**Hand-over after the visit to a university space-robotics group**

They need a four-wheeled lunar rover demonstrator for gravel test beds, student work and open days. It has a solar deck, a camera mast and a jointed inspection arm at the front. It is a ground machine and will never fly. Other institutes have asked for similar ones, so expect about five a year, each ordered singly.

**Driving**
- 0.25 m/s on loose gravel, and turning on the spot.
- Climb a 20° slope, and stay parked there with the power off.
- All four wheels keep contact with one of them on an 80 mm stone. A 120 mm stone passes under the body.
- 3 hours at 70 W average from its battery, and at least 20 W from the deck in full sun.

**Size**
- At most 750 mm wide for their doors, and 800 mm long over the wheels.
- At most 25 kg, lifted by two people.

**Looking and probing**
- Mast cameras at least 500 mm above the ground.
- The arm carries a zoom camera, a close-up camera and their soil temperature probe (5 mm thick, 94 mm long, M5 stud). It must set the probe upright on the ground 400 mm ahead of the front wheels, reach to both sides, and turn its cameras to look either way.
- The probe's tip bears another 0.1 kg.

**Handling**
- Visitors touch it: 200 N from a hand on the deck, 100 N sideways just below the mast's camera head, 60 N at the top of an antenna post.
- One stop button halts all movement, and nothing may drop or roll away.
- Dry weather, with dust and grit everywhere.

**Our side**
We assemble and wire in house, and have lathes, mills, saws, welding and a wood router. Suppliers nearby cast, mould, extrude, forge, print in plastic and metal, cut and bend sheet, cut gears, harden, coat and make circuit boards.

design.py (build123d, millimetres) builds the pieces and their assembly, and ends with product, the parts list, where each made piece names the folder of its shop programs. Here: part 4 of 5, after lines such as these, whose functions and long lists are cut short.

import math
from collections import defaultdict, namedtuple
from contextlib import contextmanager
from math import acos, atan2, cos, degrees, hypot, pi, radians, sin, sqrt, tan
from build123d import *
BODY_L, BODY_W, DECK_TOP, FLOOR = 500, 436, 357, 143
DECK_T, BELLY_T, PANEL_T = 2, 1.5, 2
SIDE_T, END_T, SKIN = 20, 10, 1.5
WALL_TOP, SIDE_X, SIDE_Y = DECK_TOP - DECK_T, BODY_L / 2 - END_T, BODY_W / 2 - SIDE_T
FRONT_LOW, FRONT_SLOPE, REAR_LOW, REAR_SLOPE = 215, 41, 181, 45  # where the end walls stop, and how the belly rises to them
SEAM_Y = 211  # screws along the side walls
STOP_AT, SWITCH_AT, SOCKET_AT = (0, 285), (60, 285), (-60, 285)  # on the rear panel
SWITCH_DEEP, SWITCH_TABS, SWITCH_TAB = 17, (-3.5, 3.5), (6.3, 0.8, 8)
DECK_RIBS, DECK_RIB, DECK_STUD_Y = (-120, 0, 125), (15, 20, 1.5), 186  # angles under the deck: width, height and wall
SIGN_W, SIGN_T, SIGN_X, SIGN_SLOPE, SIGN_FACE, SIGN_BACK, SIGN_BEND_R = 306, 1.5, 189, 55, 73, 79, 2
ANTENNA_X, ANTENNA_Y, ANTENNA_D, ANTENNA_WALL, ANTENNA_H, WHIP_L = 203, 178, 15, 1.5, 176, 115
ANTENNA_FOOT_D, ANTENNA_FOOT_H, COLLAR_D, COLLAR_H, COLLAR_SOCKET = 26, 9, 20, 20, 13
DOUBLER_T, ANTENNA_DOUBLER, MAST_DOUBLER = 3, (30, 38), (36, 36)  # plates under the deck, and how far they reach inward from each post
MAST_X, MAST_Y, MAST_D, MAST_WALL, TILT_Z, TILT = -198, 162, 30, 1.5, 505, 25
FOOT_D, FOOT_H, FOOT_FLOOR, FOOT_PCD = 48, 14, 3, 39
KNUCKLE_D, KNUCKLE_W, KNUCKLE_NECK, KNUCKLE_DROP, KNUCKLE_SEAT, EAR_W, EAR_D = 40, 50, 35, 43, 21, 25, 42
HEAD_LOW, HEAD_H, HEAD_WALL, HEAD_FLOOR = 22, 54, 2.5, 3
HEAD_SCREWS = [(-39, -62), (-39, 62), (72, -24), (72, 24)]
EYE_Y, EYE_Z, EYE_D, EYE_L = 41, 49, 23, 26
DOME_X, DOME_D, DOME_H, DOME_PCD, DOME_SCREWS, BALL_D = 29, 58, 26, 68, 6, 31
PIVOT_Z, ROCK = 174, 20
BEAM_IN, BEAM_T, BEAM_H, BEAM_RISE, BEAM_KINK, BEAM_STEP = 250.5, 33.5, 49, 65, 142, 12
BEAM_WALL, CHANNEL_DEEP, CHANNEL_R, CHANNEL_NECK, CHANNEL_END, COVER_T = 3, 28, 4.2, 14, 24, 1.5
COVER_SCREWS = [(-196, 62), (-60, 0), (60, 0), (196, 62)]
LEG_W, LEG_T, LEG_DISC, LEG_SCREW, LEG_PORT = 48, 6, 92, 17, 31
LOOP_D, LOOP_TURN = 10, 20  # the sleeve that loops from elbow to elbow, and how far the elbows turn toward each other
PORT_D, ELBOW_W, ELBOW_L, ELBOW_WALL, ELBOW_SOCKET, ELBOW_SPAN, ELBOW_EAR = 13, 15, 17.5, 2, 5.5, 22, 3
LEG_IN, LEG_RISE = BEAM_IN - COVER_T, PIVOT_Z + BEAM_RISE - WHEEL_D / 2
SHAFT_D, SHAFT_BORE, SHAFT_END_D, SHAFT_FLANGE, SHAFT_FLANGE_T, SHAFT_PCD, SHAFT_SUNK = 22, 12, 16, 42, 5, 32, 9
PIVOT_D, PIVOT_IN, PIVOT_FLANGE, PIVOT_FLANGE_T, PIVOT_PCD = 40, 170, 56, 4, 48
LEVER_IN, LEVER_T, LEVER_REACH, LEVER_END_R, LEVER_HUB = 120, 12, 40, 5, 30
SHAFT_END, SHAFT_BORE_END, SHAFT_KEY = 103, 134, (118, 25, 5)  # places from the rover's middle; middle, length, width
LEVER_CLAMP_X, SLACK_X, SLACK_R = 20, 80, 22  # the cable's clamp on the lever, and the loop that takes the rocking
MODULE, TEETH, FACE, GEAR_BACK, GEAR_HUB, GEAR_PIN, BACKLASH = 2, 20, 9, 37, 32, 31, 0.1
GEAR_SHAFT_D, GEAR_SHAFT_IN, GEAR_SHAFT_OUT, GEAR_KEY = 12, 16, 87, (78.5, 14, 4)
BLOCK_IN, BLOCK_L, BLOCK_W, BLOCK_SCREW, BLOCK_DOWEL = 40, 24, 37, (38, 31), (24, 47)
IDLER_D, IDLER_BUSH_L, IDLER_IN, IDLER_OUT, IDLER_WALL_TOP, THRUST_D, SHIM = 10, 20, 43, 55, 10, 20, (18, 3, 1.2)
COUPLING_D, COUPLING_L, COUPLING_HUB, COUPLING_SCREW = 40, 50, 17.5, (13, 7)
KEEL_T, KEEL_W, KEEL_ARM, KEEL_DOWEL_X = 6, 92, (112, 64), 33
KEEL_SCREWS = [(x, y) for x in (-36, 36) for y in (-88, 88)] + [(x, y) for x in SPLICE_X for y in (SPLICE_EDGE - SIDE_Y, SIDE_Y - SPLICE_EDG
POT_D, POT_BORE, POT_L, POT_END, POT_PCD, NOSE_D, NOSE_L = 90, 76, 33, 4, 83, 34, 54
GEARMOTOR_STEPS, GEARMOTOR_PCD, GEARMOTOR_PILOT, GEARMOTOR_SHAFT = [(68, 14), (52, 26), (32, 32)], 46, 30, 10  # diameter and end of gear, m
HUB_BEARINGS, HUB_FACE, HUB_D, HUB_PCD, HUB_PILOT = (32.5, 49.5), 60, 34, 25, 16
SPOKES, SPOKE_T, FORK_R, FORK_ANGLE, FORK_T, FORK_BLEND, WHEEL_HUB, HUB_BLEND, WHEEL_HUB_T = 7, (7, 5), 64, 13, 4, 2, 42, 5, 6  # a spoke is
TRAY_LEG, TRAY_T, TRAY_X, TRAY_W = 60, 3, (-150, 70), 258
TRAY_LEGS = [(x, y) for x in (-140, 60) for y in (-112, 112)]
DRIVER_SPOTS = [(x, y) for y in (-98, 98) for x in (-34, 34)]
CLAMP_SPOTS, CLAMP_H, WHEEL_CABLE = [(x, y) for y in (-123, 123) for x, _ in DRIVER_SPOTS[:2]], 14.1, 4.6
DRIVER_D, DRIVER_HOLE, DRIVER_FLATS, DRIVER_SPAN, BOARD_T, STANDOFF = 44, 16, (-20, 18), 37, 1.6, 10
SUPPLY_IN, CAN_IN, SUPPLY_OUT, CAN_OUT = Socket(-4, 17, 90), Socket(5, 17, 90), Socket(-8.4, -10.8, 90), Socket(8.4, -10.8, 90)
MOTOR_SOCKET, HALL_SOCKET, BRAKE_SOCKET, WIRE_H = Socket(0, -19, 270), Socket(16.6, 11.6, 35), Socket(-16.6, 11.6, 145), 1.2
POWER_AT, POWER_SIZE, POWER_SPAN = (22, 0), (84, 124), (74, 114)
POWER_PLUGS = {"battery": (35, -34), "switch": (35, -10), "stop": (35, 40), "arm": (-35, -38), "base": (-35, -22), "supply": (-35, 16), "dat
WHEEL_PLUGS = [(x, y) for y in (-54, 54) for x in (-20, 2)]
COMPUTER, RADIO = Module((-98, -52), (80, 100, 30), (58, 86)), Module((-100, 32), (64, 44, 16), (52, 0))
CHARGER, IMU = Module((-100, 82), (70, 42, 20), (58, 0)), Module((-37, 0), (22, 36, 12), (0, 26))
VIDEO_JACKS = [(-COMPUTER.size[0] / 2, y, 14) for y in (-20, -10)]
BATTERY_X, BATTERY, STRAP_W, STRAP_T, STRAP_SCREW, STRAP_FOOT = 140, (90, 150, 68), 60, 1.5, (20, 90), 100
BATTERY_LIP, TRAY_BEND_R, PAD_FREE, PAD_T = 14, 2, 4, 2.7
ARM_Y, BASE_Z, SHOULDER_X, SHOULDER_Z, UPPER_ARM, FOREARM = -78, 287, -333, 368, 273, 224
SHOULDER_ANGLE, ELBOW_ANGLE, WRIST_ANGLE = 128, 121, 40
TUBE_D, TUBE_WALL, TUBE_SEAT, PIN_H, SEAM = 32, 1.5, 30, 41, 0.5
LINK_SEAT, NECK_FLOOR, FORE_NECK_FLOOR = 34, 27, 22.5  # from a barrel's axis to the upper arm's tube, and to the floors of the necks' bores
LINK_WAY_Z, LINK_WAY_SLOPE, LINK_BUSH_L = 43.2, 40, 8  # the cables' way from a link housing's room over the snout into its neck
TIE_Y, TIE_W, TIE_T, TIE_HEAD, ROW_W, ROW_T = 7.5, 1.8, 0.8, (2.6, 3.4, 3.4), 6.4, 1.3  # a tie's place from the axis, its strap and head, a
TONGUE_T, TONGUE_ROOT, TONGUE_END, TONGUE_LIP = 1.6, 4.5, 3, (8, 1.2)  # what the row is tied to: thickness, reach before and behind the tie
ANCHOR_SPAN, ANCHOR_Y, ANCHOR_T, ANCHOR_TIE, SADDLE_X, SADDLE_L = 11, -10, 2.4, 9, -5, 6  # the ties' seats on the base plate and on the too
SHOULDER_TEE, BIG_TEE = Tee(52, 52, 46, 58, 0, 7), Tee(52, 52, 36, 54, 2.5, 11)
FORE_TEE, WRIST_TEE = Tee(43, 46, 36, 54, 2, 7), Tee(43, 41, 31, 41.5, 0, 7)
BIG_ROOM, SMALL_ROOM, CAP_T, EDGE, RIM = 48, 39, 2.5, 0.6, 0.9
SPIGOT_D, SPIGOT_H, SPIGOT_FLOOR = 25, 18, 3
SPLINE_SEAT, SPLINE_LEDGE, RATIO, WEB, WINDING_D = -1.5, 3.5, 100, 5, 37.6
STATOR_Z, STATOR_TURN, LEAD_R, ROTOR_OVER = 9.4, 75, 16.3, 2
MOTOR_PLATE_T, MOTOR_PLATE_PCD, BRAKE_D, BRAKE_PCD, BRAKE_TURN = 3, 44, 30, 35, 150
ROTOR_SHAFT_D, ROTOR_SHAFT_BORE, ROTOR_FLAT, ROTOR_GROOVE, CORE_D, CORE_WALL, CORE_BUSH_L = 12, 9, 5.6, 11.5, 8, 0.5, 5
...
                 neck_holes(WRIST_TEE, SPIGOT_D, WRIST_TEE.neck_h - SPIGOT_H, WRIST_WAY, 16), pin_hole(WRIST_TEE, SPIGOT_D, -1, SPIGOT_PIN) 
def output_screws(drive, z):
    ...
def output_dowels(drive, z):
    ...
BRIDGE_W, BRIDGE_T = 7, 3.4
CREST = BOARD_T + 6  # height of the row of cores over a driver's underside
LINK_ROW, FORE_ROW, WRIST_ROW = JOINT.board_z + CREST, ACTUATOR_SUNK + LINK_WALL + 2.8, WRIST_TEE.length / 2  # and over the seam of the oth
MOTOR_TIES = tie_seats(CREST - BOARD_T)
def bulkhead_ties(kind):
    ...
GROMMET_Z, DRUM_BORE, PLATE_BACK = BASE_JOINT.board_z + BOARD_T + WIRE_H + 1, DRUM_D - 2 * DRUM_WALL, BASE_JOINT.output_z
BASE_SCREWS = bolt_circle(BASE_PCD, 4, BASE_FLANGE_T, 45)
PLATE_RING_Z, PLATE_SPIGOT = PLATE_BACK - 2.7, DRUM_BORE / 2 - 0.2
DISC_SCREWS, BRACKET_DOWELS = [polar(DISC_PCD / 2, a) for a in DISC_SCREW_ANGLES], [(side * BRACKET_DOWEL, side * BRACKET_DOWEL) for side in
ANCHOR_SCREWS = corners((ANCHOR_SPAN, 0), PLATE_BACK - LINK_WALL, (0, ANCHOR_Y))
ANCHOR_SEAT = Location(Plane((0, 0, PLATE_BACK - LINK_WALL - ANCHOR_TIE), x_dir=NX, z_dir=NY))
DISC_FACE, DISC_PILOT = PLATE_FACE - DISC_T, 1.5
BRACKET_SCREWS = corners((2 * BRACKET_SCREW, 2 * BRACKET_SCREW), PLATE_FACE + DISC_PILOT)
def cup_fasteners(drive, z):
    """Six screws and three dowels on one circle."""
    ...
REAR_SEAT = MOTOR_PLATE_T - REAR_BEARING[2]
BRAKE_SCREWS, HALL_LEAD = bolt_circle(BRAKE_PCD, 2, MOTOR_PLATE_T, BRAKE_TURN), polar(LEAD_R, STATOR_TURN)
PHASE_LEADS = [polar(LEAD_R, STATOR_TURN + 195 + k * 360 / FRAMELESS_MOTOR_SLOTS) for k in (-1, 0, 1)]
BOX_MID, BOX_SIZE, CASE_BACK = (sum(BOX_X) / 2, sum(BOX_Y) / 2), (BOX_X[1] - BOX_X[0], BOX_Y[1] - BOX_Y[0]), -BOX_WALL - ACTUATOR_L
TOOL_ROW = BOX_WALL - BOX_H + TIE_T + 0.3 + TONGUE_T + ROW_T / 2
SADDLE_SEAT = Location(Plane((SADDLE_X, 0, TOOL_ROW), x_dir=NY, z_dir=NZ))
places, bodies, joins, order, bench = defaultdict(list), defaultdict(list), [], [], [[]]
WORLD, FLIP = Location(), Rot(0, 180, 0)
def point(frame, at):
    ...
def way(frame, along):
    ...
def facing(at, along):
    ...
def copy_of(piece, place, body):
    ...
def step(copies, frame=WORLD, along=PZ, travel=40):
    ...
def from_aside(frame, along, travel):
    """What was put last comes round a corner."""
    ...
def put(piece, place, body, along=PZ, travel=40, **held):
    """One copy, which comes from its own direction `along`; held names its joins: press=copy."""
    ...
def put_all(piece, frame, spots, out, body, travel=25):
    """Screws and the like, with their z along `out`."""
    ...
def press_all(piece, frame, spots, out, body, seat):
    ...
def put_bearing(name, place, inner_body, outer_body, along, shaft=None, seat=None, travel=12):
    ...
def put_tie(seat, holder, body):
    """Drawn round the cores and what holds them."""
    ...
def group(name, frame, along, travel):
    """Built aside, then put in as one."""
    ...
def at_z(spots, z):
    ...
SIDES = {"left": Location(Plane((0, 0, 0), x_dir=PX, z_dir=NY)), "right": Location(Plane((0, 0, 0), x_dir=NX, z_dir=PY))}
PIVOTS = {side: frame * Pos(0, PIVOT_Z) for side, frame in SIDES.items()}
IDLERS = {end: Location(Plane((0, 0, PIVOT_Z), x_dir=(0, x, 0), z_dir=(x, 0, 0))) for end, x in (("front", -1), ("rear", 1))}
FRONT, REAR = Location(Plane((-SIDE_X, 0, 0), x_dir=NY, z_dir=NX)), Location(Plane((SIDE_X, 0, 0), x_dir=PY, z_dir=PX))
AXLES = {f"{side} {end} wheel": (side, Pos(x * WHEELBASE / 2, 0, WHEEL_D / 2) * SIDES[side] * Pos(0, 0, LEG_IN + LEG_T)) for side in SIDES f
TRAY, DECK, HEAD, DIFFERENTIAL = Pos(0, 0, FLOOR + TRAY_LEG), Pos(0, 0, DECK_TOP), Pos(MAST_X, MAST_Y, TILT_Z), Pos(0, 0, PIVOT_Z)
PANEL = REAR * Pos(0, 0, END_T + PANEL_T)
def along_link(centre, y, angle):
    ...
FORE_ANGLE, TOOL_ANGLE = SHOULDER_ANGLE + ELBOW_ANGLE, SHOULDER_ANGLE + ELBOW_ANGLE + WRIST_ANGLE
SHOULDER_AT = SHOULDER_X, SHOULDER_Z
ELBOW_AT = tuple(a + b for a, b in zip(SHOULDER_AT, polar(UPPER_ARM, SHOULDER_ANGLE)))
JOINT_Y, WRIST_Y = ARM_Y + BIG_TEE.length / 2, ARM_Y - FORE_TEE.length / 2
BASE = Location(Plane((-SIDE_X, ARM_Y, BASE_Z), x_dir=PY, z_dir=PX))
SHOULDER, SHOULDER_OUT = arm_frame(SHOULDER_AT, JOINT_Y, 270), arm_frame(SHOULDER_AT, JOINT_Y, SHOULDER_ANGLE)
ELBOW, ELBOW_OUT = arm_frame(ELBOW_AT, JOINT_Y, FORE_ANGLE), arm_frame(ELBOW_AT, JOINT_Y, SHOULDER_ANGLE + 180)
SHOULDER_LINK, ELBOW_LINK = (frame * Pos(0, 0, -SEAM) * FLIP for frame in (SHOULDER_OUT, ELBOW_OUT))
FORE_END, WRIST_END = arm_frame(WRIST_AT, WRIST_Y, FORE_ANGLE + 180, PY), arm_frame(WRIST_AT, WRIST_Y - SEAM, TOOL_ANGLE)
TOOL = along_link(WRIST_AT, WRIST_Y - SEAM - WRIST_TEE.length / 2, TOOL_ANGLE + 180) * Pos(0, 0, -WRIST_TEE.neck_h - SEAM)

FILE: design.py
def build_shell():
    put("Belly pan", WORLD, "body")
    with group("keel", WORLD, PZ, 80):
        keel = put("Keel", Pos(0, 0, FLOOR), "body")
        for side in (PY, NY):
            press_all("Dowel 3x12", WORLD, [(x, side[1] * (KEEL_L / 2 - 6.5), FLOOR + KEEL_T / 2) for x in (-KEEL_DOWEL_X, KEEL_DOWEL_X)], side, "body", keel)
        press_all("Dowel 3x12", WORLD, at_z(BLOCK_DOWELS, FLOOR + 0.5), PZ, "body", keel)
    put_all("Button screw M4x8", WORLD, at_z(KEEL_SCREWS, FLOOR - BELLY_T), NZ, "body")
    put("Left wall", SIDES["left"] * Pos(0, 0, SIDE_Y), "body")
    put("Right wall", SIDES["right"] * Pos(0, 0, SIDE_Y), "body")
    for x, y, z, (a, b) in belly_screws():
        put_all("Button screw M3x6", WORLD, [(x - a * BELLY_T, side * y, z - b * BELLY_T) for side in (-1, 1)], (-a, 0, -b), "body")
    for wall, frame, low in (("Front wall", FRONT, FRONT_LOW), ("Rear wall", REAR, REAR_LOW)):
        put(wall, frame, "body", PY, 190)
        put_all("Cap screw M3x14", frame, [(y, h, END_T) for y in (-SEAM_Y, SEAM_Y) for h in wall_screw_heights(low)], PZ, "body")
    put_all("Button screw M3x6", Pos(Vector(LIP_OUT) * BELLY_T), LIP_SCREWS, LIP_OUT, "body")
    put("Front panel", FRONT * Pos(0, 0, END_T), "body")
    put_all("Cap screw M3x8", FRONT, panel_screws(END_T + PANEL_T), PZ, "body")


def fore_of(axle):
    """1 if the axle's x points to the nearer end of the rover, or else -1."""
    return 1 if axle.position.X * way(axle, PX)[0] > 0 else -1


def elbows(axle):
    """The hand and the place of the upper and the lower cable elbow."""
    fore = fore_of(axle)
    return [(-fore * down, axle * Pos(0, port[1], -LEG_T) * FLIP * Rot(0, 0, 90 + fore * (90 + down * LOOP_TURN))) for port, down in zip(LEG_PORTS, (1, -1))]


def build_wheel(wheel):
    side, axle = AXLES[wheel]
    rocker = side + " rocker"
    leg = put("Leg", axle * Pos(0, 0, -LEG_T), rocker, NZ, 15)
    joins.extend([bush, leg, "glue"] for bush in put_all("Leg bush", axle, LEG_PORTS, NZ, rocker, 15))
    put_all("Button screw M4x12", axle, at_z(LEG_TOP_SCREWS, -LEG_T), NZ, rocker)
    with group(wheel + " drive", axle, PZ, 20):
        pot = put("Drive housing", axle, rocker)
        outer = put_bearing("Hub bearing", axle * Pos(0, 0, HUB_BEARINGS[1]) * FLIP, wheel, rocker, NZ, seat=pot)
        put("Hub seal", axle * Pos(0, 0, NOSE_L - HUB_SEAL[2]), rocker, press=pot)
        # The hub is pressed in while a tube, through the empty inner seat, backs the outer bearing's inner ring.
        hub = put("Wheel hub", axle, wheel, press=outer[0])
        # Then hub and housing stand on a stepped anvil, and the inner bearing is pressed in by both rings at once. No force passes the balls.
        put_bearing("Hub bearing", axle * Pos(0, 0, HUB_BEARINGS[0]), wheel, rocker, NZ, hub, pot, 40)
        put("Hub circlip", axle * Pos(0, 0, HUB_BEARINGS[0] - 1), wheel, NZ, snap=hub)
        motor = axle * Pos(0, 0, POT_FLOOR)
        step([copy_of("Gear motor", motor, rocker), copy_of("Gear motor shaft", motor, wheel)], axle, NZ, 55)
        put_all("Cap screw M3x8", axle, bolt_circle(GEARMOTOR_PCD, 4, POT_L, 45), PZ, rocker, 35)
    put_all("Button screw M3x12", axle, bolt_circle(POT_PCD, 6, -LEG_T), NZ, rocker)
    for hand, place in elbows(axle):
        put("Left cable elbow" if hand > 0 else "Right cable elbow", place, rocker, travel=15)
    put_all("Button screw M2.5x8", axle, [p for port in LEG_PORTS for p in corners((0, ELBOW_SPAN), -LEG_T - ELBOW_EAR, port)], NZ, rocker)
    screws = bolt_circle(HUB_PCD, 6, HUB_FACE + WHEEL_HUB_T)
    with group(wheel, axle, PZ, 80):
        rim = put("Wheel", axle * Pos(0, 0, WHEEL_MID), wheel)
        joins.extend([limiter, rim, "glue"] for limiter in put_all("Limiter", axle, screws, PZ, wheel))
    put_all("Button screw M3x10", axle, screws, PZ, wheel)


def build_rocker(side):
    pivot, rocker = PIVOTS[side], side + " rocker"
    with group(side + " pivot", pivot, PZ, 60):
        housing = put("Pivot housing", pivot, "body")
        put_bearing("Pivot bearing", pivot * Pos(0, 0, PIVOT_SEAT) * FLIP, rocker, "body", NZ, seat=housing, travel=20)
        put_bearing("Pivot bearing", pivot * Pos(0, 0, PIVOT_NUT), rocker, "body", NZ, seat=housing)
        put("Pivot seal", pivot * Pos(0, 0, PIVOT_OUT - PIVOT_SEAL[2]), "body", press=housing)
    put_all("Cap screw M3x10", pivot, bolt_circle(PIVOT_PCD, 6, PIVOT_OUT), PZ, "body")
    with group(rocker, pivot, PZ, 130):
        put("Beam", pivot * Pos(0, 0, BEAM_IN), rocker)
        shaft = put("Pivot shaft", pivot, rocker, NZ)
        put_all("Cap screw M4x12", pivot, bolt_circle(SHAFT_PCD, 4, SHAFT_FACE - SHAFT_FLANGE_T, 45), NZ, rocker)
        put("Beam cover", pivot * Pos(0, 0, LEG_IN), rocker, NZ, 160)
        put_all("Button screw M3x6", pivot, at_z(COVER_SCREWS, LEG_IN), NZ, rocker)
        for end in IDLERS:
            build_wheel(f"{side} {end} wheel")
    put("Lock nut", pivot * Pos(0, 0, PIVOT_NUT) * FLIP, rocker, travel=75)
    for turn in (0, 180):
        put("Window liner", pivot * Rot(0, 0, turn), rocker, PX, 15, glue=shaft)
    put("Key 5x25", pivot * Pos(0, SHAFT_END_D / 2 - KEY_DEEP[5], SHAFT_KEY[0]), rocker, PY, press=shaft)
    with group(side + " lever", pivot, NZ, 65):
        lever = pivot * Pos(0, 0, LEVER_IN)
        put("Stop lever", lever, rocker)
        step([copy_of("Cable clamp", lever * Pos(*hole.at) * Rot(0, 0, 90), rocker) for hole in LEVER_TAPPED], lever)
    return put("Jaw coupling", pivot * Pos(0, 0, LEVER_IN - COUPLING_L), rocker, NZ, 20, clamp=shaft)


def build_side_gear(side, block):
    frame, rocker = PIVOTS[side], side + " rocker"
    put_bearing("Gear bearing", frame * Pos(0, 0, BLOCK_IN - GEAR_BEARING[4]), rocker, "body", NZ, seat=block)
    from_aside(WORLD, PZ, 45)
    put("Shim", frame * Pos(0, 0, GEAR_BACK), rocker, PY, 45)
    gear = put("Mitre gear", frame, rocker, PY, 45)
    # The outer bearing is pressed up to the shaft's collar by its inner ring, on the bench, and then into the block by its flange. No force passes the balls.
    with group(side + " gear shaft", frame, PZ, 60):
        shaft = put("Side gear shaft", frame, rocker)
        put_bearing("Gear bearing", frame * Pos(0, 0, GEAR_COLLAR) * FLIP, rocker, "body", PZ, shaft, block, 55)
    joins.append([put("Gear pin", frame * Location(Plane((0, SPRING_PIN_L / 2, GEAR_PIN), x_dir=PZ, z_dir=PY)), rocker, press=shaft), gear, "press"])
    put("Key 4x14", frame * Pos(0, GEAR_SHAFT_D / 2 - KEY_DEEP[4], GEAR_KEY[0]), rocker, PY, press=shaft)
    return gear, shaft


def build_idler(end):
    frame, idler = IDLERS[end], end + " idler"
    with group(idler, frame, PZ, IDLER_IN - GEAR_BACK - 0.1):
        gear = put("Mitre gear", frame * Rot(0, 0, 180 / TEETH), idler)
        put("Idler bush", frame * Pos(0, 0, GEAR_BACK - IDLER_BUSH_L), idler, press=gear)
    from_aside(WORLD, PZ, 50)
    put("Thrust ring", frame, "body", PY)
    return gear


def build_differential(couplings):
    """Set up on the bench, then lowered onto the keel's dowels and into the open hubs of the couplings."""
    gears, shafts = {}, {}
    with group("differential", WORLD, PZ, 220):
        block = put("Gear block", DIFFERENTIAL, "body")
        for side in SIDES:
            gears[side], shafts[side] = build_side_gear(side, block)
        gears |= {end: build_idler(end) for end in IDLERS}
        pin = put("Idler shaft", IDLERS["rear"], "body", NZ, 125)
        put("Idler circlip", IDLERS["rear"] * Pos(0, 0, IDLER_OUT), "body", snap=pin)
    put_all("Cap screw M4x40", DIFFERENTIAL, BLOCK_SCREWS, PZ, "body", 220)
    for side, shaft in shafts.items():
        hub = PIVOTS[side] * Pos(0, 0, LEVER_IN - COUPLING_L)
        put("Coupling shell", hub, side + " rocker", PY, 200)
        put_all("Cap screw M5x14", hub, COUPLING_SCREWS, PY, side + " rocker", 200)
        joins.append([couplings[side], shaft, "clamp"])
    return gears


def close_cap(frame, bridge_piece, ties, z, span, length, cap, screw_piece, body):
    with group(f"bridge {len(places['Insert M3']) + 1}", frame, PZ, 35):
        piece = put(bridge_piece, frame * Pos(0, 0, z), body)
        put("Insert M3", frame * Pos(0, 0, length - CAP_T), body, press=piece)  # set with heat
    put_all(screw_piece, frame, corners((span, 0), z + BRIDGE_T), PZ, body, 35)
    for seat in ties:
        put_tie(frame * Pos(0, 0, z) * seat, piece, body)
    put(cap, frame * Pos(0, 0, length - CAP_T), body)
    put("Countersunk screw M3x6", frame * Pos(0, 0, length - 0.2), body)


def build_output(name, drive, frame, out, fixed, moving):
    """Hub, output bearing, flexspline and core tube, as one cartridge."""
    piece, boss = drive.piece, drive.cup_z + 7 * drive.cup_wall
    with group(name + " output", frame, NZ, drive.length + 40):
        hub = put(piece("Output hub"), out, moving)
        put_bearing(piece("Crossed roller"), frame * Pos(0, 0, drive.roller_z), moving, fixed, NZ, hub, travel=20)
        put(piece("Bearing clamp"), out * Pos(0, 0, drive.roller_z), moving, NZ)
        press_all("Dowel 3x8", out, output_dowels(drive, drive.output_z + 5.2), NZ, moving, hub)
        press_all("Dowel 2x6", out, cup_fasteners(drive, drive.cup_z - 4)[1], PZ, moving, hub)
        put(piece("Flexspline"), out * Pos(0, 0, drive.spline_z), moving)
        put(piece("Washer ring"), out * Pos(0, 0, boss), moving)
        put_all(f"Cap screw M{drive.cup.screw}x10", out, cup_fasteners(drive, boss + WASHER_RING_T)[0], PZ, moving, 35)
        return put(piece("Core tube"), out * Pos(0, 0, drive.core_z[0]), moving, travel=45, glue=hub)


def build_joint(name, drive, housing, frame, out, fixed, moving):
    """Fills a motor housing; out is the frame that the output stands in. The gear comes off from the output side, and the stator stays."""
    rotor, piece = name + " rotor", drive.piece
    stator = [copy_of(piece(part), frame * Pos(0, 0, STATOR_Z) * Rot(0, 0, STATOR_TURN), fixed) for part in ("Stator", "Stator windings", "Stator leads")]
    step(stator, frame, PZ, drive.length)
    joins.append([stator[0], housing, "glue"])
    # The rear bearing locates the rotor. It is pressed into the plate by its outer ring, and onto the shaft by its inner ring, on the bench.
    with group(rotor, frame, PZ, drive.length + 15):
        shaft = put(piece("Rotor shaft"), frame, rotor)
        put(piece("Rotor"), frame * Pos(0, 0, STATOR_Z), rotor, glue=shaft)
        put("Core bush", frame * Pos(0, 0, drive.brake_z + drive.brake_l - 1 - CORE_BUSH_L), rotor, press=shaft)
        with group(name + " plate", frame, PZ, 40):
            plate = put("Motor plate", frame * Pos(0, 0, drive.plate_z), fixed)
            put_bearing("Rear bearing", frame * Pos(0, 0, drive.plate_z + REAR_SEAT), rotor, fixed, PZ, shaft, plate)
    put_all("Cap screw M2x6", frame, bolt_circle(MOTOR_PLATE_PCD, 4, drive.brake_z, 45), PZ, fixed, 40)
    # With the shaft's brake end on an arbor, the front bearing is pressed on by its inner ring, and then the wave generator. No force passes the balls.
    _, outer = put_bearing("Front bearing", frame * Pos(0, 0, FRONT_Z), rotor, fixed, NZ, shaft, travel=20)
    joins.append([outer, housing, "glue"])
    put(piece("Wave generator"), frame * Pos(0, 0, drive.spline_z), rotor, NZ, press=shaft)
    put("Rotor circlip", frame * Pos(0, 0, drive.spline_z - 0.7), rotor, NZ, snap=shaft)
    put(piece("Circular spline"), frame * Pos(0, 0, drive.spline_z), fixed, NZ)
    put(piece("Snout"), frame, fixed, NZ)
    if drive is JOINT:
        put("O-ring", frame * Pos(0, 0, RING_Z), fixed, NZ)
    put_all(f"Cap screw M{drive.spline.screw}x14", frame, bolt_circle(drive.spline.pcd, 6, drive.spline_z - SPLINE_LEDGE), NZ, fixed, 45)
    core = build_output(name, drive, frame, out, fixed, moving)
    put(piece("Bearing nut"), frame * Pos(0, 0, drive.roller_z), fixed, NZ)
    brake = copy_of(piece("Brake"), frame * Pos(0, 0, drive.brake_z), fixed), copy_of(piece("Brake hub"), frame * Pos(0, 0, drive.brake_z), rotor)
    step(list(brake), frame)
    joins.append([brake[1], shaft, "glue"])
    put_all("Cap screw M2x5", frame, at_z(BRAKE_SCREWS, drive.brake_z + 2), PZ, fixed, 35)
    put_all(f"Standoff M2x{drive.board_z - drive.brake_z:g}", frame, corners((DRIVER_SPAN, 0), drive.brake_z), PZ, fixed, 35)
    with group(name + " magnet", frame, PZ, 25):
        carrier = put("Magnet carrier", out * Pos(0, 0, drive.core_z[1]), moving, glue=core)
        put("Ring magnet", out * Pos(0, 0, drive.core_z[1] - MAGNET[2] / 2), moving, glue=carrier)
    put("Driver board", frame * Pos(0, 0, drive.board_z), fixed)
    close_cap(frame, "Motor bridge", MOTOR_TIES, drive.board_z + BOARD_T, DRIVER_SPAN, drive.length, "Large cap", "Cap screw M2x8", fixed)


def put_bush(frame, housing, body):
    """Lines the cable's way from the neck into a motor housing."""
    put("Cable bush", frame * facing((0, NECK_FLOOR - BUSH_L, BIG_TEE.length / 2 + CABLE_OFFSET), PY), body, NZ, 6, glue=housing)
    from_aside(frame, PZ, 25)


def put_pin(frame, tee, side, length, body, height=PIN_H, tip=None):
    r = tip + length if tip else tee.neck_d / 2 + (tee.neck_h - height) * tan(radians(tee.taper)) - 0.2
    put(f"Set screw M3x{length}", frame * facing((0, height, tee.length / 2 + side * r), (0, 0, side)), body)


def close_bulkhead(kind, frame, screw_piece, bridge_piece, cap, body):
    z = kind.deep + LINK_WALL
    put_all(screw_piece, frame, bolt_circle(kind.pcd, 4, z, 45), PZ, body, 45)
    close_cap(frame, bridge_piece, bulkhead_ties(kind), z, kind.span, kind.tee.length, cap, "Cap screw M2x6", body)


def put_actuator(case, output, case_body, output_body, along):
    parts = [copy_of("Actuator", case, case_body), copy_of("Actuator output", output, output_body)]
    step(parts, case, along, 45)
    return parts[0]


def build_tool():
    box = put("Tool box", TOOL, "tool")
    for at, name, steps, camera in ((ZOOM_AT, "Zoom", ZOOM_STEPS, ZOOM_CAMERA), (SPOT_AT, "Spot", SPOT_STEPS, SPOT_CAMERA)):
        seat = TOOL * facing((BOX_X[0], *at), NX)
        barrel = put(name + " barrel", seat, "tool")
        put("Ring nut M16", seat * Pos(0, 0, -BOX_WALL - 3), "tool", NZ, 7.5)
        from_aside(TOOL, NZ, 60)
        put(name + " camera", seat * Pos(0, 0, steps[-1][1] - camera[1] - 2), "tool", glue=barrel)
    seat = TOOL * Location(Plane((BOX_X[0], *PROBE_AT), x_dir=PZ, z_dir=NX))
    put("Insert M5", seat, "tool", press=box)  # set with heat
    put("Probe", seat, "tool")
    with group("tool floor", TOOL, NZ, 60):
        floor = put("Tool floor", TOOL, "tool")
        put("Probe transmitter", TOOL * Pos(*TRANSMITTER_AT, BOX_WALL - BOX_H), "tool", glue=floor)
        put_actuator(TOOL * Pos(0, 0, -BOX_WALL) * Rot(0, 0, 90), TOOL * Pos(0, 0, -BOX_WALL), "tool", "wrist", PZ)
        put_all("Cap screw M2.5x10", TOOL, bolt_circle(ACTUATOR_PCD, 4, 3 - BOX_H, 45), NZ, "tool")
        put_tie(TOOL * SADDLE_SEAT, floor, "tool")
    put_all("Tapping screw", TOOL, at_z(BOX_SCREWS, -BOX_H), NZ, "tool")
    put("Tool spigot", TOOL * Pos(0, 0, SEAM), "wrist")
    put_all("Cap screw M2.5x8", TOOL, bolt_circle(ACTUATOR_OUT_PCD, 4, SEAM + SPIGOT_FLOOR, 45), PZ, "wrist", 30)


def build_arm():
    with group("base joint", BASE, PZ, 60):
        housing = put("Base housing", BASE, "body")
        build_joint("base", BASE_JOINT, housing, BASE, BASE, "body", "turret")
        put("Grommet", BASE * facing((0, BIG_ROOM / 2, GROMMET_Z), PY), "body", snap=housing)
    put("Base drum", BASE, "body", NZ)
    put_all("Cap screw M4x22", BASE, BASE_SCREWS, PZ, "body", 85)
    from_aside(WORLD, PZ, 130)
    with group("base plate", BASE, NZ, 40):
        put("Base plate", BASE, "turret")
        put("Base O-ring", BASE * Pos(0, 0, PLATE_RING_Z), "turret")
    put_all("Cap screw M3x8", BASE, output_screws(BASE_JOINT, PLATE_BACK - LINK_WALL), NZ, "turret")
    anchor = put("Cable anchor", BASE, "turret", NZ)
    put_all("Cap screw M2x5", BASE * Pos(0, 0, -ANCHOR_T), ANCHOR_SCREWS, NZ, "turret")
    put_tie(BASE * ANCHOR_SEAT, anchor, "turret")
    with group("bracket", BASE, NZ, 20):
        bracket = put("Arm bracket", Pos(SHOULDER_X, ARM_Y, BASE_Z), "turret")
        press_all("Dowel 3x16", BASE, at_z(BRACKET_DOWELS, DISC_FACE - 7), PZ, "turret", bracket)
        put("Base disc", BASE, "turret")
        put_all("Cap screw M4x12", BASE, BRACKET_SCREWS, PZ, "turret")
    put_all("Cap screw M3x10", BASE, at_z(DISC_SCREWS, DISC_FACE), NZ, "turret", 70)
    with group("shoulder joint", WORLD, PZ, 40):
        housing = put("Shoulder housing", SHOULDER, "turret", glue=bracket)
        put_bush(SHOULDER, housing, "turret")
        build_joint("shoulder", JOINT, housing, SHOULDER, SHOULDER_OUT, "turret", "upper arm")
    put_pin(SHOULDER, SHOULDER_TEE, -1, 10, "turret")
    with group("upper arm", WORLD, PY, 45):
        pipe = put("Upper arm tube", along_link(SHOULDER_AT, JOINT_Y + SEAM + BIG_TEE.length / 2, SHOULDER_ANGLE) * Pos(0, 0, LINK_SEAT), "upper arm")
        for frame in (SHOULDER_LINK, ELBOW_LINK):
            housing = put("Link housing", frame, "upper arm", NY, glue=pipe)
            put_pin(frame, BIG_TEE, 1, 4, "upper arm")
            put("Link bush", frame * facing((0, *link_way(0)), LINK_WAY.along), "upper arm", NZ, 30, glue=housing)
    close_bulkhead(LINK, SHOULDER_LINK, "Cap screw M3x8", "Link bridge", "Large cap", "upper arm")
    with group("forearm", WORLD, NY, 45):
        pipe = put("Forearm tube", along_link(ELBOW_AT, ARM_Y, FORE_ANGLE) * Pos(0, 0, TUBE_SEAT), "forearm")
        housing = put("Elbow housing", ELBOW, "forearm", NY, glue=pipe)
        put_pin(ELBOW, BIG_TEE, -1, 4, "forearm")
        with group("forearm end", FORE_END, NY, 40):
            end = put("Forearm housing", FORE_END, "forearm", glue=pipe)
            put("Cable bush", FORE_END * facing((0, FORE_NECK_FLOOR - BUSH_L, FORE_TEE.length / 2 + CABLE_OFFSET), PY), "forearm", glue=end)
        put_pin(FORE_END, FORE_TEE, 1, 4, "forearm")
        put_bush(ELBOW, housing, "forearm")
        build_joint("elbow", JOINT, housing, ELBOW, ELBOW_OUT, "forearm", "upper arm")
        with group("wrist actuator", FORE_END, NZ, 45):
            case = put_actuator(FORE_END * Pos(0, 0, ACTUATOR_SUNK - ACTUATOR_L) * FLIP, WRIST_END * Pos(0, 0, WRIST.deep - ACTUATOR_OUT), "forearm", "wrist", PZ)
            press_all("Dowel 3x8", FORE_END, [(*FORE_DOWEL, ACTUATOR_SUNK - ACTUATOR_DOWEL[1])], PZ, "forearm", case)
        close_bulkhead(FORE, FORE_END, "Cap screw M2.5x8", "Forearm bridge", "Small cap", "forearm")
    close_bulkhead(LINK, ELBOW_LINK, "Cap screw M3x8", "Link bridge", "Large cap", "upper arm")
    housing = put("Wrist housing", WRIST_END, "wrist")
    put("Wrist bush", WRIST_END * facing((0, SMALL_ROOM / 2, WRIST_TEE.length / 2), PY), "wrist", glue=housing)
    close_bulkhead(WRIST, WRIST_END, "Cap screw M2.5x8", "Wrist bridge", "Small cap", "wrist")
    with group("tool", TOOL, NZ, 25):
        build_tool()
    put_pin(WRIST_END, WRIST_TEE, -1, 5, "wrist", SPIGOT_PIN)
    put_pin(WRIST_END, WRIST_TEE, -1, 3, "wrist", SPIGOT_CLAMP, (SPIGOT_D - SLIP) / 2)


def build_electrics():
    put("Battery tray", Pos(BATTERY_X, 0, FLOOR), "body", travel=220)
    put("Battery", Pos(BATTERY_X, 0, FLOOR + STRAP_T), "body", travel=220)
    with group("strap", WORLD, PZ, 220):
        strap = put("Battery strap", Pos(BATTERY_X, 0, FLOOR + STRAP_T), "body")
        put("Battery pad", Pos(BATTERY_X, 0, FLOOR + STRAP_T + BATTERY[2] + PAD_T), "body", NZ, 80, glue=strap)
        for at in STRAP_SCREWS:
            put("Clinch nut M4", Pos(*at, FLOOR + 2 * STRAP_T), "body", press=strap)
    put_all("Button screw M4x8", WORLD, at_z(STRAP_SCREWS, FLOOR - BELLY_T), NZ, "body")
    put_all("Standoff M4x60", WORLD, at_z(TRAY_LEGS, FLOOR), PZ, "body")
    put_all("Button screw M4x8", WORLD, at_z(TRAY_LEGS, FLOOR - BELLY_T), NZ, "body")
    with group("tray", WORLD, PZ, 170):
        put("Tray", TRAY, "body")
        for name, module in (("Computer", COMPUTER), ("Radio", RADIO), ("Solar charger", CHARGER), ("Inertial sensor", IMU)):
            put(name, TRAY * Pos(*module.at, TRAY_T), "body")
            put_all("Button screw M3x8", TRAY, module_screws(module, 0), NZ, "body")
        for at in DRIVER_SPOTS:
            put_all("Standoff M2x10", TRAY, corners((DRIVER_SPAN, 0), TRAY_T, at), PZ, "body")
            put("Driver board", driver_seat(at), "body")
            put_all("Cap screw M2x5", TRAY, corners((DRIVER_SPAN, 0), TRAY_T + STANDOFF + BOARD_T, at), PZ, "body")
        step([copy_of("Cable clamp", TRAY * Pos(*at, TRAY_T), "body") for at in CLAMP_SPOTS])
        put_all("Standoff M3x10", TRAY, corners(POWER_SPAN, TRAY_T, POWER_AT), PZ, "body")
        put("Power board", TRAY * Pos(*POWER_AT, TRAY_T + STANDOFF), "body")
        put_all("Button screw M3x6", TRAY, corners(POWER_SPAN, TRAY_T + STANDOFF + BOARD_T, POWER_AT), PZ, "body")
    put_all("Button screw M4x8", TRAY, at_z(TRAY_LEGS, TRAY_T), PZ, "body")
    with group("rear panel", REAR, PZ, 50):
        sheet = put("Rear panel", REAR * Pos(0, 0, END_T), "body")
        step([copy_of(piece, PANEL * Pos(*STOP_AT), "body") for piece in ("Stop button", "Stop button head")], PANEL)
        for piece in ("Stop button nut", "Stop button contacts"):
            put(piece, PANEL * Pos(*STOP_AT), "body", NZ, 50)
        put("Main switch", PANEL * Pos(*SWITCH_AT), "body", snap=sheet)
        put("Charging socket", PANEL * Pos(*SOCKET_AT, -PANEL_T), "body", NZ)
        put("Ring nut M16", PANEL * Pos(*SOCKET_AT), "body")
    put_all("Cap screw M3x8", REAR, panel_screws(END_T + PANEL_T), PZ, "body")


def build_head():
    knuckle = put("Knuckle", HEAD, "body")
    for side in (PY, NY):
        put("Friction washer", HEAD * facing((0, side[1] * KNUCKLE_W / 2, 0), side), "body", glue=knuckle)
    with group("head base", WORLD, PZ, 50):
        put("Head base", HEAD, "head")
        for piece, y in (("Washer M6", TILT_NUT), ("Nut M6", TILT_NUT - WASHER_M6[2])):
            put(piece, HEAD * Location(Plane((0, y, 0), x_dir=PZ, z_dir=NY)), "head", PX, 45)
        for y in (-EYE_Y, EYE_Y):
            put("Stereo camera", HEAD * Location(Plane((EYE_BACK, y, EYE_Z), x_dir=PY, z_dir=NX)), "head")
        put_all("Cap screw M2x6", HEAD, EYE_SCREWS, PX, "head")
    put("Washer M6", HEAD * facing((0, TILT_BOLT, 0), PY), "head")
    rims = TILT_BOLT + WASHER_M6[2] + DISC_SPRING_FITTED  # two disc springs, rim to rim, keep 290 N on the friction washers
    put("Disc spring", HEAD * facing((0, rims, 0), NY), "head", NZ)
    put("Disc spring", HEAD * facing((0, rims, 0), PY), "head")
    put("Cap screw M6x90", HEAD * facing((0, rims + DISC_SPRING_FITTED, 0), PY), "head", travel=110)
    with group("head shell", WORLD, PZ, 60):
        put("Head shell", HEAD, "head")
        dome = HEAD * Pos(DOME_X, 0, HEAD_LOW + HEAD_H - HEAD_WALL)
        step([copy_of(piece, dome, "head") for piece in ("Dome camera", "Dome")], WORLD, NZ, 90)
        put_all("Button screw M2.5x6", dome, bolt_circle(DOME_PCD, DOME_SCREWS, HEAD_WALL, 30), PZ, "head")
    put_all("Tapping screw", HEAD, at_z(HEAD_SCREWS, HEAD_LOW), NZ, "head")
    return knuckle

def build_deck():
    under = -DECK_T - DOUBLER_T
    with group("deck", WORLD, PZ, 30):
        deck = put("Deck", Pos(0, 0, WALL_TOP), "body")
        for at in SIGN_SCREWS:
            put("Clinch nut M3", Pos(*at, WALL_TOP) * FLIP, "body", press=deck)
        studs = [copy_of("Stud M3x8", DECK * Pos(*at) * FLIP, "body") for at in DECK_STUDS]
        step(studs)
        joins.extend([stud, deck, "press"] for stud in studs)
        for x in DECK_RIBS:
            put("Deck rib", Location(Plane((x - RIB_STUD_X, -RIB_L / 2, WALL_TOP), x_dir=PX, z_dir=PY)), "body", PY, glue=deck)
        put_all("Nut M3", WORLD, at_z(DECK_STUDS, WALL_TOP - DECK_RIB[2]), NZ, "body")
        for piece, spots, turn in (("Solar module", SOLAR_SPOTS, 0), ("Narrow solar module", NARROW_SPOTS, 90)):
            for at in spots:
                put(piece, DECK * Pos(*at) * Rot(0, 0, turn), "body", glue=deck)
        for y in (-ANTENNA_Y, ANTENNA_Y):
            seat = DECK * Pos(ANTENNA_X, y)
            put("Antenna doubler", seat * (Pos(0, 0, under) if y > 0 else Pos(0, 0, -DECK_T) * Rot(180, 0, 0)), "body", NZ if y > 0 else PZ, glue=deck)
            foot = put("Antenna foot", seat, "body")
            put("Nut M10", seat * Pos(0, 0, under - 5), "body", NZ)
            post = put("Antenna post", seat * Pos(0, 0, ANTENNA_FOOT_H), "body", glue=foot)
            put("Antenna collar", seat * Pos(0, 0, ANTENNA_H - COLLAR_H), "body", glue=post)
            put("Whip", seat * Pos(0, 0, ANTENNA_H), "body")
        seat = DECK * Pos(MAST_X, MAST_Y)
        put("Mast doubler", seat * Pos(0, 0, under), "body", NZ, glue=deck)
        foot = put("Mast foot", seat, "body")
        put_all("Button screw M3x10", seat, bolt_circle(FOOT_PCD, 3, under), NZ, "body")
        mast = put("Mast tube", seat * Pos(0, 0, FOOT_FLOOR), "body", glue=foot)
    put_all("Cap screw M3x6", DECK, at_z(DECK_SCREWS, 0), PZ, "body")
    put("Sign", DECK * Pos(SIGN_X, 0), "body")
    put_all("Button screw M3x6", DECK, at_z(SIGN_SCREWS, SIGN_T), PZ, "body")
    with group("head", WORLD, PZ, 40):
        joins.append([build_head(), mast, "glue"])


def build_rover():
    build_shell()
    gears = build_differential({side: build_rocker(side) for side in SIDES})
    build_electrics()
    build_arm()
    build_deck()
    order.extend(bench.pop())
    return gears



BLACK, RED, GREY = "black rubber", "red rubber", "grey rubber"
SUPPLY_CORE, CAN_PAIR, COAX, FLAT_LEAD = 1.3, 1.3, 1.13, 0.7  # AWG 22 in PTFE, a twisted pair of AWG 30, 50 ohm, a ribbon of AWG 30
Core = namedtuple("Core", "d finish lane pin")  # its place in the row of five that goes through the arm, and in its plug
PLUS, MINUS, CAN = Core(SUPPLY_CORE, RED, -2.5, -1.1), Core(SUPPLY_CORE, BLACK, -1.2, 1.1), Core(CAN_PAIR, GREY, 2.5, 0)
ZOOM_COAX, SPOT_COAX = Core(COAX, BLACK, 0.05, 0), Core(COAX, BLACK, 1.25, 0)
WIRE_Z, FEED_Z = BOARD_T + WIRE_H, BASE_Z + BIG_TEE.d / 2 + 10  # over a driver's underside at its sockets; over the grommet
TRAY_BOARDS = FLOOR + TRAY_LEG + TRAY_T + STANDOFF + BOARD_T


def cable(d, finish, *runs):
    """A run is a body, a frame and corners in it. Each corner is rounded to three diameters, or to its fourth number."""
    stops = [(body, Vector(point(frame, at[:3]))) for body, frame, *spots in runs for at in spots]
    radii = [at[3] if len(at) > 3 else 3.05 * d for _, _, *spots in runs for at in spots]
    ways = [(b[1] - a[1]).normalized() for a, b in zip(stops, stops[1:])]
    turns = [0] + [r * tan(radians(a.get_angle(b)) / 2) for a, b, r in zip(ways, ways[1:], radii[1:])] + [0]
    through = []
    for (body, a), (next_body, b), along, early, late in zip(stops, stops[1:], ways, turns, turns[1:]):
        straight = (b - a).length - early - late
        ends = [(body, a + along * early), (next_body, b - along * late)] if straight > 1 else [(body, a + along * (early + straight / 2))]
        through += [[name, [round(v, 2) for v in at], [round(v, 3) for v in along]] for name, at in ends if not through or (at - Vector(through[-1][1])).length > d / 2]
    return {"d": d, "finish": finish, "through": through}


def arch(d, finish, start, end, z):
    """From one upright socket in the body to another."""
    return cable(d, finish, ("body", WORLD, start, (*start[:2], z), (*end[:2], z), end))


def plug(name, beside=0):
    x, y = POWER_PLUGS.get(name, name)
    return POWER_AT[0] + x, POWER_AT[1] + y + beside, TRAY_BOARDS


def socket(module, k):
    return module.at[0] + module.size[0] / 2 - 7, module.at[1] + 12 * k, FLOOR + TRAY_LEG + TRAY_T + module.size[2] - 4


def driver_seat(at):
    """Its supply socket faces the power board."""
    return TRAY * Pos(*at, TRAY_T + STANDOFF) * Rot(0, 0, 180 * (at[1] > 0))


def mouth(port, pin=0, out=0, z=WIRE_Z):
    """A point before one pin of a socket on the driver."""
    x, y = polar(out, port.facing)
    return port.x + pin + x, port.y + y, z


def riser(at, port, high, pin=0):
    """From a socket of a wheel's driver, up to that height over it."""
    return "body", driver_seat(at), mouth(port, pin), mouth(port, pin, 5), mouth(port, pin, 5, high)


def backward(*runs):
    return [(body, frame, *spots[::-1]) for body, frame, *spots in runs[::-1]]


def leg_loop(rocker, axle):
    """The sleeve, with the wheel's cable in it: an arc from the socket of one elbow to the other's."""
    (x, y), half, fore = polar(ELBOW_L - ELBOW_SOCKET / 2, LOOP_TURN), 90 - LOOP_TURN, fore_of(axle)
    r = ((LEG_RISE - LEG_PORT) / 2 - y) / sin(radians(half))
    arc = [(polar(r, half * k / 2), polar(1, half * k / 2 + 90)) for k in range(-2, 3)]
    return {"d": LOOP_D, "finish": BLACK, "through": [[rocker, point(axle, (fore * (x + a - r * cos(radians(half))), (LEG_RISE + LEG_PORT) / 2 + b, -LEG_T - ELBOW_W / 2)), way(axle, (fore * u, v, 0))] for (a, b), (u, v) in arc]}


def wheel_cables():
    """Each has three phases, five Hall cores and two for the brake, whose small plugs pass the ports one by one.
    It is clamped to the tray and to the stop lever, so that it bends in the loop between them, and lies still in the shaft."""
    cables, clamp_z, drop, deep = [], CLAMP_H - STANDOFF, LEVER_OUT + CLAMP_H, BEAM_IN + CHANNEL_DEEP - 3.5
    high = FLOOR + TRAY_LEG + TRAY_T + CLAMP_H - PIVOT_Z
    for (wheel, (side, axle)), at, supply in zip(AXLES.items(), DRIVER_SPOTS, WHEEL_PLUGS):
        rocker, seat, fore, ((_, upper), (_, lower)) = side + " rocker", driver_seat(at), fore_of(axle), elbows(axle)
        beside, split_y = fore * (WHEEL_CABLE + 0.1) / 2, abs(at[1]) - abs(CLAMP_SPOTS[0][1]) + 2
        for core in (PLUS, MINUS):
            start = plug((supply[0] + core.pin, supply[1]))
            cables.append(cable(core.d, core.finish, ("body", WORLD, start, (*start[:2], TRAY_BOARDS + 24)), *backward(riser(at, SUPPLY_IN, 24 + BOARD_T, core.pin))))
        for port in (HALL_SOCKET, BRAKE_SOCKET):
            x = math.copysign(1, port.x)
            cables.append(cable(FLAT_LEAD, GREY, ("body", seat, (x, split_y, clamp_z + 1), (x, split_y + 3, clamp_z + 1), (5 * x, split_y + 7, 13), mouth(port, 0, 4, 13), mouth(port, 0, 4), mouth(port))))
        beam = [(fore * x, y, deep) for x, y in ((35, 0), (60, 11), (138, 11), (198, 76), (220, BEAM_RISE))]
        turn, sleeve = (-3, 0, ELBOW_W / 2), (ELBOW_L - ELBOW_SOCKET / 2, 0, ELBOW_W / 2)
        loop = [(fore * x, y, drop, SLACK_R) for x, y in ((abs(at[0]), high), (SLACK_X, high), (SLACK_X, 0))]
        cables.append(cable(WHEEL_CABLE, BLACK, ("body", seat, mouth(MOTOR_SOCKET, z=clamp_z)), ("body", PIVOTS[side], *loop),
                            (rocker, PIVOTS[side], (fore * (LEVER_CLAMP_X + 2), 0, drop), (beside, 0, drop), (beside, 0, deep), *beam), (rocker, upper, (turn[0], 0, LEG_IN - deep), turn, sleeve)))
        cables.append(leg_loop(rocker, axle))
        cables.append(cable(WHEEL_CABLE, BLACK, (rocker, lower, sleeve, turn, (turn[0], 0, -LEG_T - POT_FLOOR + GEARMOTOR_STEPS[0][1] + 5))))
    return cables


def in_row(core, body, frame, *spots, side=1):
    """A run of one core of the row, which lies along x: corners are y and z."""
    return body, frame, *[(side * core.lane, y, z) for y, z in spots]


def plug_to_tube(core, body, frame, drive):
    """From a driver's inner socket past the magnet, round through the tie on the bridge, and down the core tube."""
    port = CAN_OUT if core is CAN else SUPPLY_OUT
    x, y = core.lane + math.copysign(8.2, port.x), TIE_Y + TONGUE_END + 4 - core.pin
    turn = [(x, -1, CREST), (x, y, CREST), (core.lane, y, CREST)]
    return body, frame * Pos(0, 0, drive.board_z), mouth(port, core.pin), mouth(port, core.pin, 2.3), *turn, (core.lane, 0, CREST), (core.lane, 0, -6)


def wall_to_plug(core, body, frame, drive, y, z):
    """From the bush in a motor housing's wall to the driver's outer socket."""
    port = CAN_IN if core is CAN else SUPPLY_IN
    return body, frame * Pos(0, 0, drive.board_z), (core.lane, y, z - drive.board_z), mouth(port, core.pin, 1.4), mouth(port, core.pin)


def through_neck(core, body, frame):
    """Down a motor housing's neck and through its bush: a supply or CAN core to the driver, a coaxial lead over it into the core tube."""
    middle, bush = JOINT.length / 2, JOINT.length / 2 + CABLE_OFFSET + 1
    neck = in_row(core, body, frame, (TUBE_SEAT + 30, middle + 4), (TUBE_SEAT + 8, bush))
    if core.d == COAX:
        return neck, in_row(core, body, frame, (BIG_ROOM / 2 - 0.5, bush), (13, JOINT.board_z + CREST), (0, JOINT.board_z + CREST), (0, JOINT.board_z - 6))
    return neck, wall_to_plug(core, body, frame, JOINT, BIG_ROOM / 2 - 0.5, bush)


def feed(core, z):
    """From over the grommet down through it."""
    return in_row(core, "body", BASE, (FEED_Z - BASE_Z + GROMMET_Z - z, z + 25), (FEED_Z - BASE_Z + GROMMET_Z - z, z))


def past_base(core):
    """Over the base's driver into its core tube."""
    z, crest = GROMMET_Z + 1, BASE_JOINT.board_z + CREST
    return feed(core, z), in_row(core, "body", BASE, (21, z), (13, crest), (0, crest), (0, BASE_JOINT.board_z - 6))


def through_turret(core):
    return [in_row(core, "turret", BASE, (0, PLATE_BACK), (0, SIDE_X + SHOULDER_X)), *through_neck(core, "turret", SHOULDER)]


def through_upper_arm(core):
    """From the core tube through the tie on the link's bridge, and through the bush over the snout."""
    spots = (0, LINK.deep - 4), (0, LINK_ROW), link_way((LINK_WAY_Z - LINK_ROW) / sin(radians(LINK_WAY_SLOPE))), link_way(LINK_BUSH_L + 8), (LINK_SEAT + 40, BIG_TEE.length / 2)
    return [in_row(core, "upper arm", SHOULDER_LINK, *spots), in_row(core, "upper arm", ELBOW_LINK, *spots[::-1], side=-1)]


def through_forearm(core, *spots):
    bush = FORE_TEE.length / 2 + CABLE_OFFSET + 1.5
    return [*backward(*through_neck(core, "forearm", ELBOW)), in_row(core, "forearm", FORE_END, (TUBE_SEAT + 30, FORE_TEE.length / 2), (TUBE_SEAT, bush), (FORE_NECK_FLOOR - BUSH_L - 0.5, bush), *spots)]


def through_wrist(core, *spots):
    """Through both actuators and the tie between them; it comes out under the tool's, and passes the tie on the floor."""
    return [in_row(core, "forearm", FORE_END, (0, FORE_ROW), (0, ACTUATOR_SUNK - 2)), in_row(core, "wrist", WRIST_END, (0, WRIST.deep), (0, WRIST_ROW), (WRIST_TEE.neck_h - 4, WRIST_ROW)),
            in_row(core, "tool", TOOL * Rot(0, 0, 90), (0, CASE_BACK + 4), (0, TOOL_ROW), *spots, side=-1)]


def from_power_board(name, core):
    start = plug(name, core.pin)
    return "body", WORLD, start, (*start[:2], FEED_Z - 40)


def can_line():
    """One line without stubs, ended by 120 ohm in the computer and in the probe's transmitter."""
    drivers, start, high = [DRIVER_SPOTS[k] for k in (2, 3, 1, 0)], socket(COMPUTER, 0.25), 34
    leads = [(("body", WORLD, start, (*start[:2], TRAY_BOARDS + high)), *backward(riser(drivers[0], CAN_IN, high)))]
    leads += [(riser(a, CAN_OUT, high + 2), *backward(riser(b, CAN_IN, high + 2))) for a, b in zip(drivers, drivers[1:])]
    leads += [(riser(drivers[-1], CAN_OUT, 70), feed(CAN, GROMMET_Z - 1), wall_to_plug(CAN, "body", BASE, BASE_JOINT, BIG_ROOM / 2 - 1.5, GROMMET_Z - 1))]
    return [cable(CAN.d, CAN.finish, *runs) for runs in leads]


def arm_cables():
    """Each lead is made up on the bench, and its plug goes through the core tube before the next.
    The cores are tied on both sides of every joint: they twist between the ties, and no movement reaches a plug."""
    cables, socket_y, sunk = [], ACTUATOR_PCD / 2, ACTUATOR_SOCKET[2]
    for core in (PLUS, MINUS):
        cables.append(cable(core.d, core.finish, from_power_board("base", core), feed(core, GROMMET_Z - 1), wall_to_plug(core, "body", BASE, BASE_JOINT, BIG_ROOM / 2 - 1.5, GROMMET_Z - 1)))
    for core in (PLUS, MINUS, CAN):
        first = [plug_to_tube(core, "body", BASE, BASE_JOINT)] if core is CAN else [from_power_board("arm", core), *past_base(core)]
        leads = [first + through_turret(core),
                 [plug_to_tube(core, "turret", SHOULDER, JOINT), *through_upper_arm(core), *backward(plug_to_tube(core, "forearm", ELBOW, JOINT))],
                 through_forearm(core, (socket_y, ACTUATOR_SUNK + LINK_WALL), (socket_y, ACTUATOR_SUNK - sunk)),
                 [in_row(core, "forearm", FORE_END, (-socket_y, ACTUATOR_SUNK - sunk), (-socket_y, FORE_ROW)), *through_wrist(core, (socket_y, TOOL_ROW), (socket_y, CASE_BACK + sunk))]]
        cables += [cable(core.d, core.finish, *runs) for runs in leads]
    return cables


def video_cables():
    """One unbroken coaxial lead from the computer to each tool camera, with its supply on it."""
    cables = []
    for core, jack, (y, z), steps, camera in ((ZOOM_COAX, VIDEO_JACKS[0], ZOOM_AT, ZOOM_STEPS, ZOOM_CAMERA), (SPOT_COAX, VIDEO_JACKS[1], SPOT_AT, SPOT_STEPS, SPOT_CAMERA)):
        side, (x0, y0, z0) = math.copysign(1, y), point(TRAY * Pos(*COMPUTER.at, TRAY_T), jack)
        cables.append(cable(COAX, BLACK, ("body", WORLD, (x0 + 2, y0, z0), (x0 - 10, y0, z0), (x0 - 10, y0, FEED_Z - 15)), *past_base(core), *through_turret(core), *through_upper_arm(core),
                            *through_forearm(core, (TIE_Y + TONGUE_END + 2, FORE_ROW)), *through_wrist(core, (ACTUATOR_D / 2, TOOL_ROW)),
                            ("tool", TOOL, (-16, side * 14, TOOL_ROW), (-14, y, z - 10), (-14, y, z), (BOX_X[0] - steps[-1][1] + camera[1] + 2, y, z))))
    return cables


def joint_leads():
    """Phases, Hall sensors and brake of each built joint: round the driver's edge to the sockets on its top."""
    cables, rim = [], BIG_ROOM / 2 - 0.9 - hypot(*HALL_SOCKET[:2])
    for body, frame, drive in (("body", BASE, BASE_JOINT), ("turret", SHOULDER, JOINT), ("forearm", ELBOW, JOINT)):
        board, plate = frame * Pos(0, 0, drive.board_z), drive.brake_z - drive.board_z
        for at, pin in zip(PHASE_LEADS, (-1.7, 0, 1.7)):
            cables.append(cable(FRAMELESS_MOTOR_WIRE, BLACK, (body, board, (*at, plate), (*at, plate + 2.2), mouth(MOTOR_SOCKET, pin, 3.7, -3.2), mouth(MOTOR_SOCKET, pin, 3.7), mouth(MOTOR_SOCKET, pin))))
        hall, brake = [(*HALL_LEAD, plate - MOTOR_PLATE_T - 0.5), (*HALL_LEAD, plate + 3)], [(*polar(r, BRAKE_TURN - 40), plate + 4) for r in (BRAKE_D / 2, BRAKE_D / 2 + 4)]
        for start, port in ((hall, HALL_SOCKET), (brake, BRAKE_SOCKET)):
            cables.append(cable(FLAT_LEAD, GREY, (body, board, *start, mouth(port, 0, rim, -3), mouth(port, 0, rim), mouth(port))))
    return cables


def probe_cables():
    (x, y), low = TRANSMITTER_AT, CASE_BACK - 4.4
    return [cable(1.4, GREY, ("tool", TOOL, (ACTUATOR_PCD / 2, y, CASE_BACK + ACTUATOR_SOCKET[2]), (ACTUATOR_PCD / 2, y, low), (x - TRANSMITTER[0] / 2, y, low))),
            cable(1.2, GREY, ("tool", TOOL, (BOX_X[0] + 7, *PROBE_AT), (-12, *PROBE_AT), (-4, -26, PROBE_AT[1]), (x, -26, low + 2), (x, y - TRANSMITTER[1] / 2, low + 2)))]


def mast_cables():
    cables = []
    for k, y in enumerate((-EYE_Y, 0, EYE_Y)):
        start, beside = socket(COMPUTER, 1 + k), 2.8 * k - 6.8
        top = [(0, beside, EYE_Z - 8), (EYE_BACK + 22, y, EYE_Z - 4), (EYE_BACK + 8, y, EYE_Z), (EYE_BACK, y, EYE_Z)] if y else [(0, beside, EYE_Z - 8), (DOME_X, 0, EYE_Z), (DOME_X, 0, HEAD_LOW + HEAD_H - HEAD_WALL - 4)]
        cables.append(cable(2.5, BLACK, ("body", WORLD, start, (*start[:2], 280 + 3 * k), (MAST_X, MAST_Y + beside, 310)),
                            ("body", HEAD, (0, beside, -KNUCKLE_SEAT), (-10, beside, -7), (-10, beside, 5)), ("head", HEAD, (0, beside, HEAD_LOW - 4), *top)))
    return cables


def deck_cables():
    under = DECK_TOP - 5
    string = [SOLAR_SPOTS[k] for k in (5, 2, 1, 0, 3)] + NARROW_SPOTS + [SOLAR_SPOTS[4]]
    terminals = [socket(CHARGER, -1)] + [(x + dx, y, under) for x, y in string for dx in (-5, 5)] + [socket(CHARGER, -1)]
    cables = [arch(2, RED, a, b, WALL_TOP - DECK_RIB[1] - 6) for a, b in zip(terminals[2:-2:2], terminals[3:-1:2])]
    for end, beside, finish in ((terminals[1], 1.5, RED), (terminals[-2], -1.5, BLACK)):
        x, y, z = terminals[0]
        cables.append(arch(2, finish, (x, y + beside, z), end, 300))
    for k, y in ((-1, -ANTENNA_Y), (1, ANTENNA_Y)):
        cables.append(arch(2.5, GREY, socket(RADIO, k), (ANTENNA_X, y, DECK_TOP + ANTENNA_H - 7), 320 + 2 * k))
    return cables


def supply_cables():
    face, z = BATTERY_X - BATTERY[0] / 2 - 6, FLOOR + STRAP_T + BATTERY[2] - 20

    def from_battery(d, finish, y, end, high):
        return cable(d, finish, ("body", WORLD, (face, y, z), (face - 11, y, z), (face - 11, y, high), (end[0] - 2, end[1], high + 8), end))

    def from_panel(d, finish, at, deep, end):
        start = point(PANEL, (*at, -deep))
        return cable(d, finish, ("body", WORLD, start, (start[0] - 30, *start[1:]), (*end[:2], start[2]), end))

    cables = [from_battery(3.2, finish, -30 + y, plug("battery", y), 250) for finish, y in ((BLACK, -3.6), (RED, 3.6))]
    cables += [from_panel(3.2, RED, (SWITCH_AT[0], SWITCH_AT[1] + y), SWITCH_DEEP + SWITCH_TAB[2], plug("switch", y)) for y in SWITCH_TABS]
    tabs = corners((EMERGENCY_STOP_BLOCK_W, EMERGENCY_STOP_BLOCK_L - 1.6 * EMERGENCY_STOP_TERM_W), 0, STOP_AT)
    cables += [from_panel(1.5, RED, tab[:2], EMERGENCY_STOP_DEEP + EMERGENCY_STOP_TERM_L, plug("stop", 2.5 * (k - 1.5))) for k, tab in enumerate(tabs)]
    for finish, y in ((RED, -1.2), (BLACK, 1.2)):
        bench_side, pack = socket(CHARGER, 0), socket(CHARGER, 1)
        cables.append(from_panel(2, finish, (SOCKET_AT[0] + 2 * y, SOCKET_AT[1]), PANEL_T + 10, (bench_side[0], bench_side[1] + y, bench_side[2])))
        cables.append(from_battery(2, finish, 30 + y, (pack[0], pack[1] + y, pack[2]), 255))
    return cables + [arch(3.5, BLACK, plug("supply"), socket(COMPUTER, -1), 262), arch(3, GREY, plug("data"), socket(COMPUTER, 0), 256),
                     arch(3, GREY, socket(RADIO, 0), socket(COMPUTER, -2), 270), arch(3, GREY, socket(IMU, -0.5), socket(COMPUTER, -3), 250)]


def harness():
    return supply_cables() + deck_cables() + mast_cables() + wheel_cables() + can_line() + arm_cables() + video_cables() + joint_leads() + probe_cables()


ALU, HARD_ALU, SHEET, ANGLE, NYLON = "aluminium 6061-T6", "aluminium 7075-T6", "aluminium 5052-H32", "aluminium 6063-T6", "PA12"
STAINLESS, STAINLESS_TUBE, ALLOY, BRONZE, LAMINATE = "stainless steel 303", "stainless steel 304", "alloy steel 42CrMo4", "phosphor bronze", "phenolic laminate"
GOLD, CLEAR_ANODISE, MATT_ANODISE, BLACK_ANODISE, BLACK_PAINT = "#c9a64e anodised aluminium", "anodised aluminium", "#aaa8a4 anodised aluminium", "#1e1f22 anodised aluminium", "#24262a paint"
MOTOR, BASE_MOTOR = (f"frameless torque motor 40 x {drive.stack}, bore 17, {torque} N m, Hall sensors, short leads with plugs" for drive, torque in ((JOINT, 0.1), (BASE_JOINT, 0.2)))
REDUCER, BASE_REDUCER = (f"strain wave reducer, cup component set {size}, 100 to 1, rigid wave generator bored 12 with a flat" for size in (11, 14))
BRAKE, BASE_BRAKE = (f"spring-applied brake {torque} N m, 18 V 3 W, bore 12, 30 x {drive.brake_l}" for drive, torque in ((JOINT, 0.12), (BASE_JOINT, 0.2)))
ROLLER, BASE_ROLLER = (f"crossed roller bearing {drive.roller[0]} x {drive.roller[1]} x {drive.roller[2]}, one-piece rings, {load} kN" for drive, load in ((JOINT, 1.9), (BASE_JOINT, 2.1)))
ACTUATOR = "hollow-shaft gear actuator 35 x 40, 100 to 1, 24 V 15 W, 2.4 N m, with output bearing, absolute encoder and CAN driver"
GEAR_MOTOR = "flat brushless planetary gear motor 68 x 32, 24 V 30 W, 100 to 1, 4.5 N m, Hall sensors, spring-applied brake 0.05 N m"
SOLAR, NARROW_SOLAR = "solar module 158 x 127, back-contact cells, bypass diode, 3 V 4.4 W", "solar module 158 x 88, back-contact cells, bypass diode, 2 V 2.9 W"
COUPLING = "jaw coupling 40 x 50, keyed half-shell hub 12 and clamp hub 16, 42 N m peak"
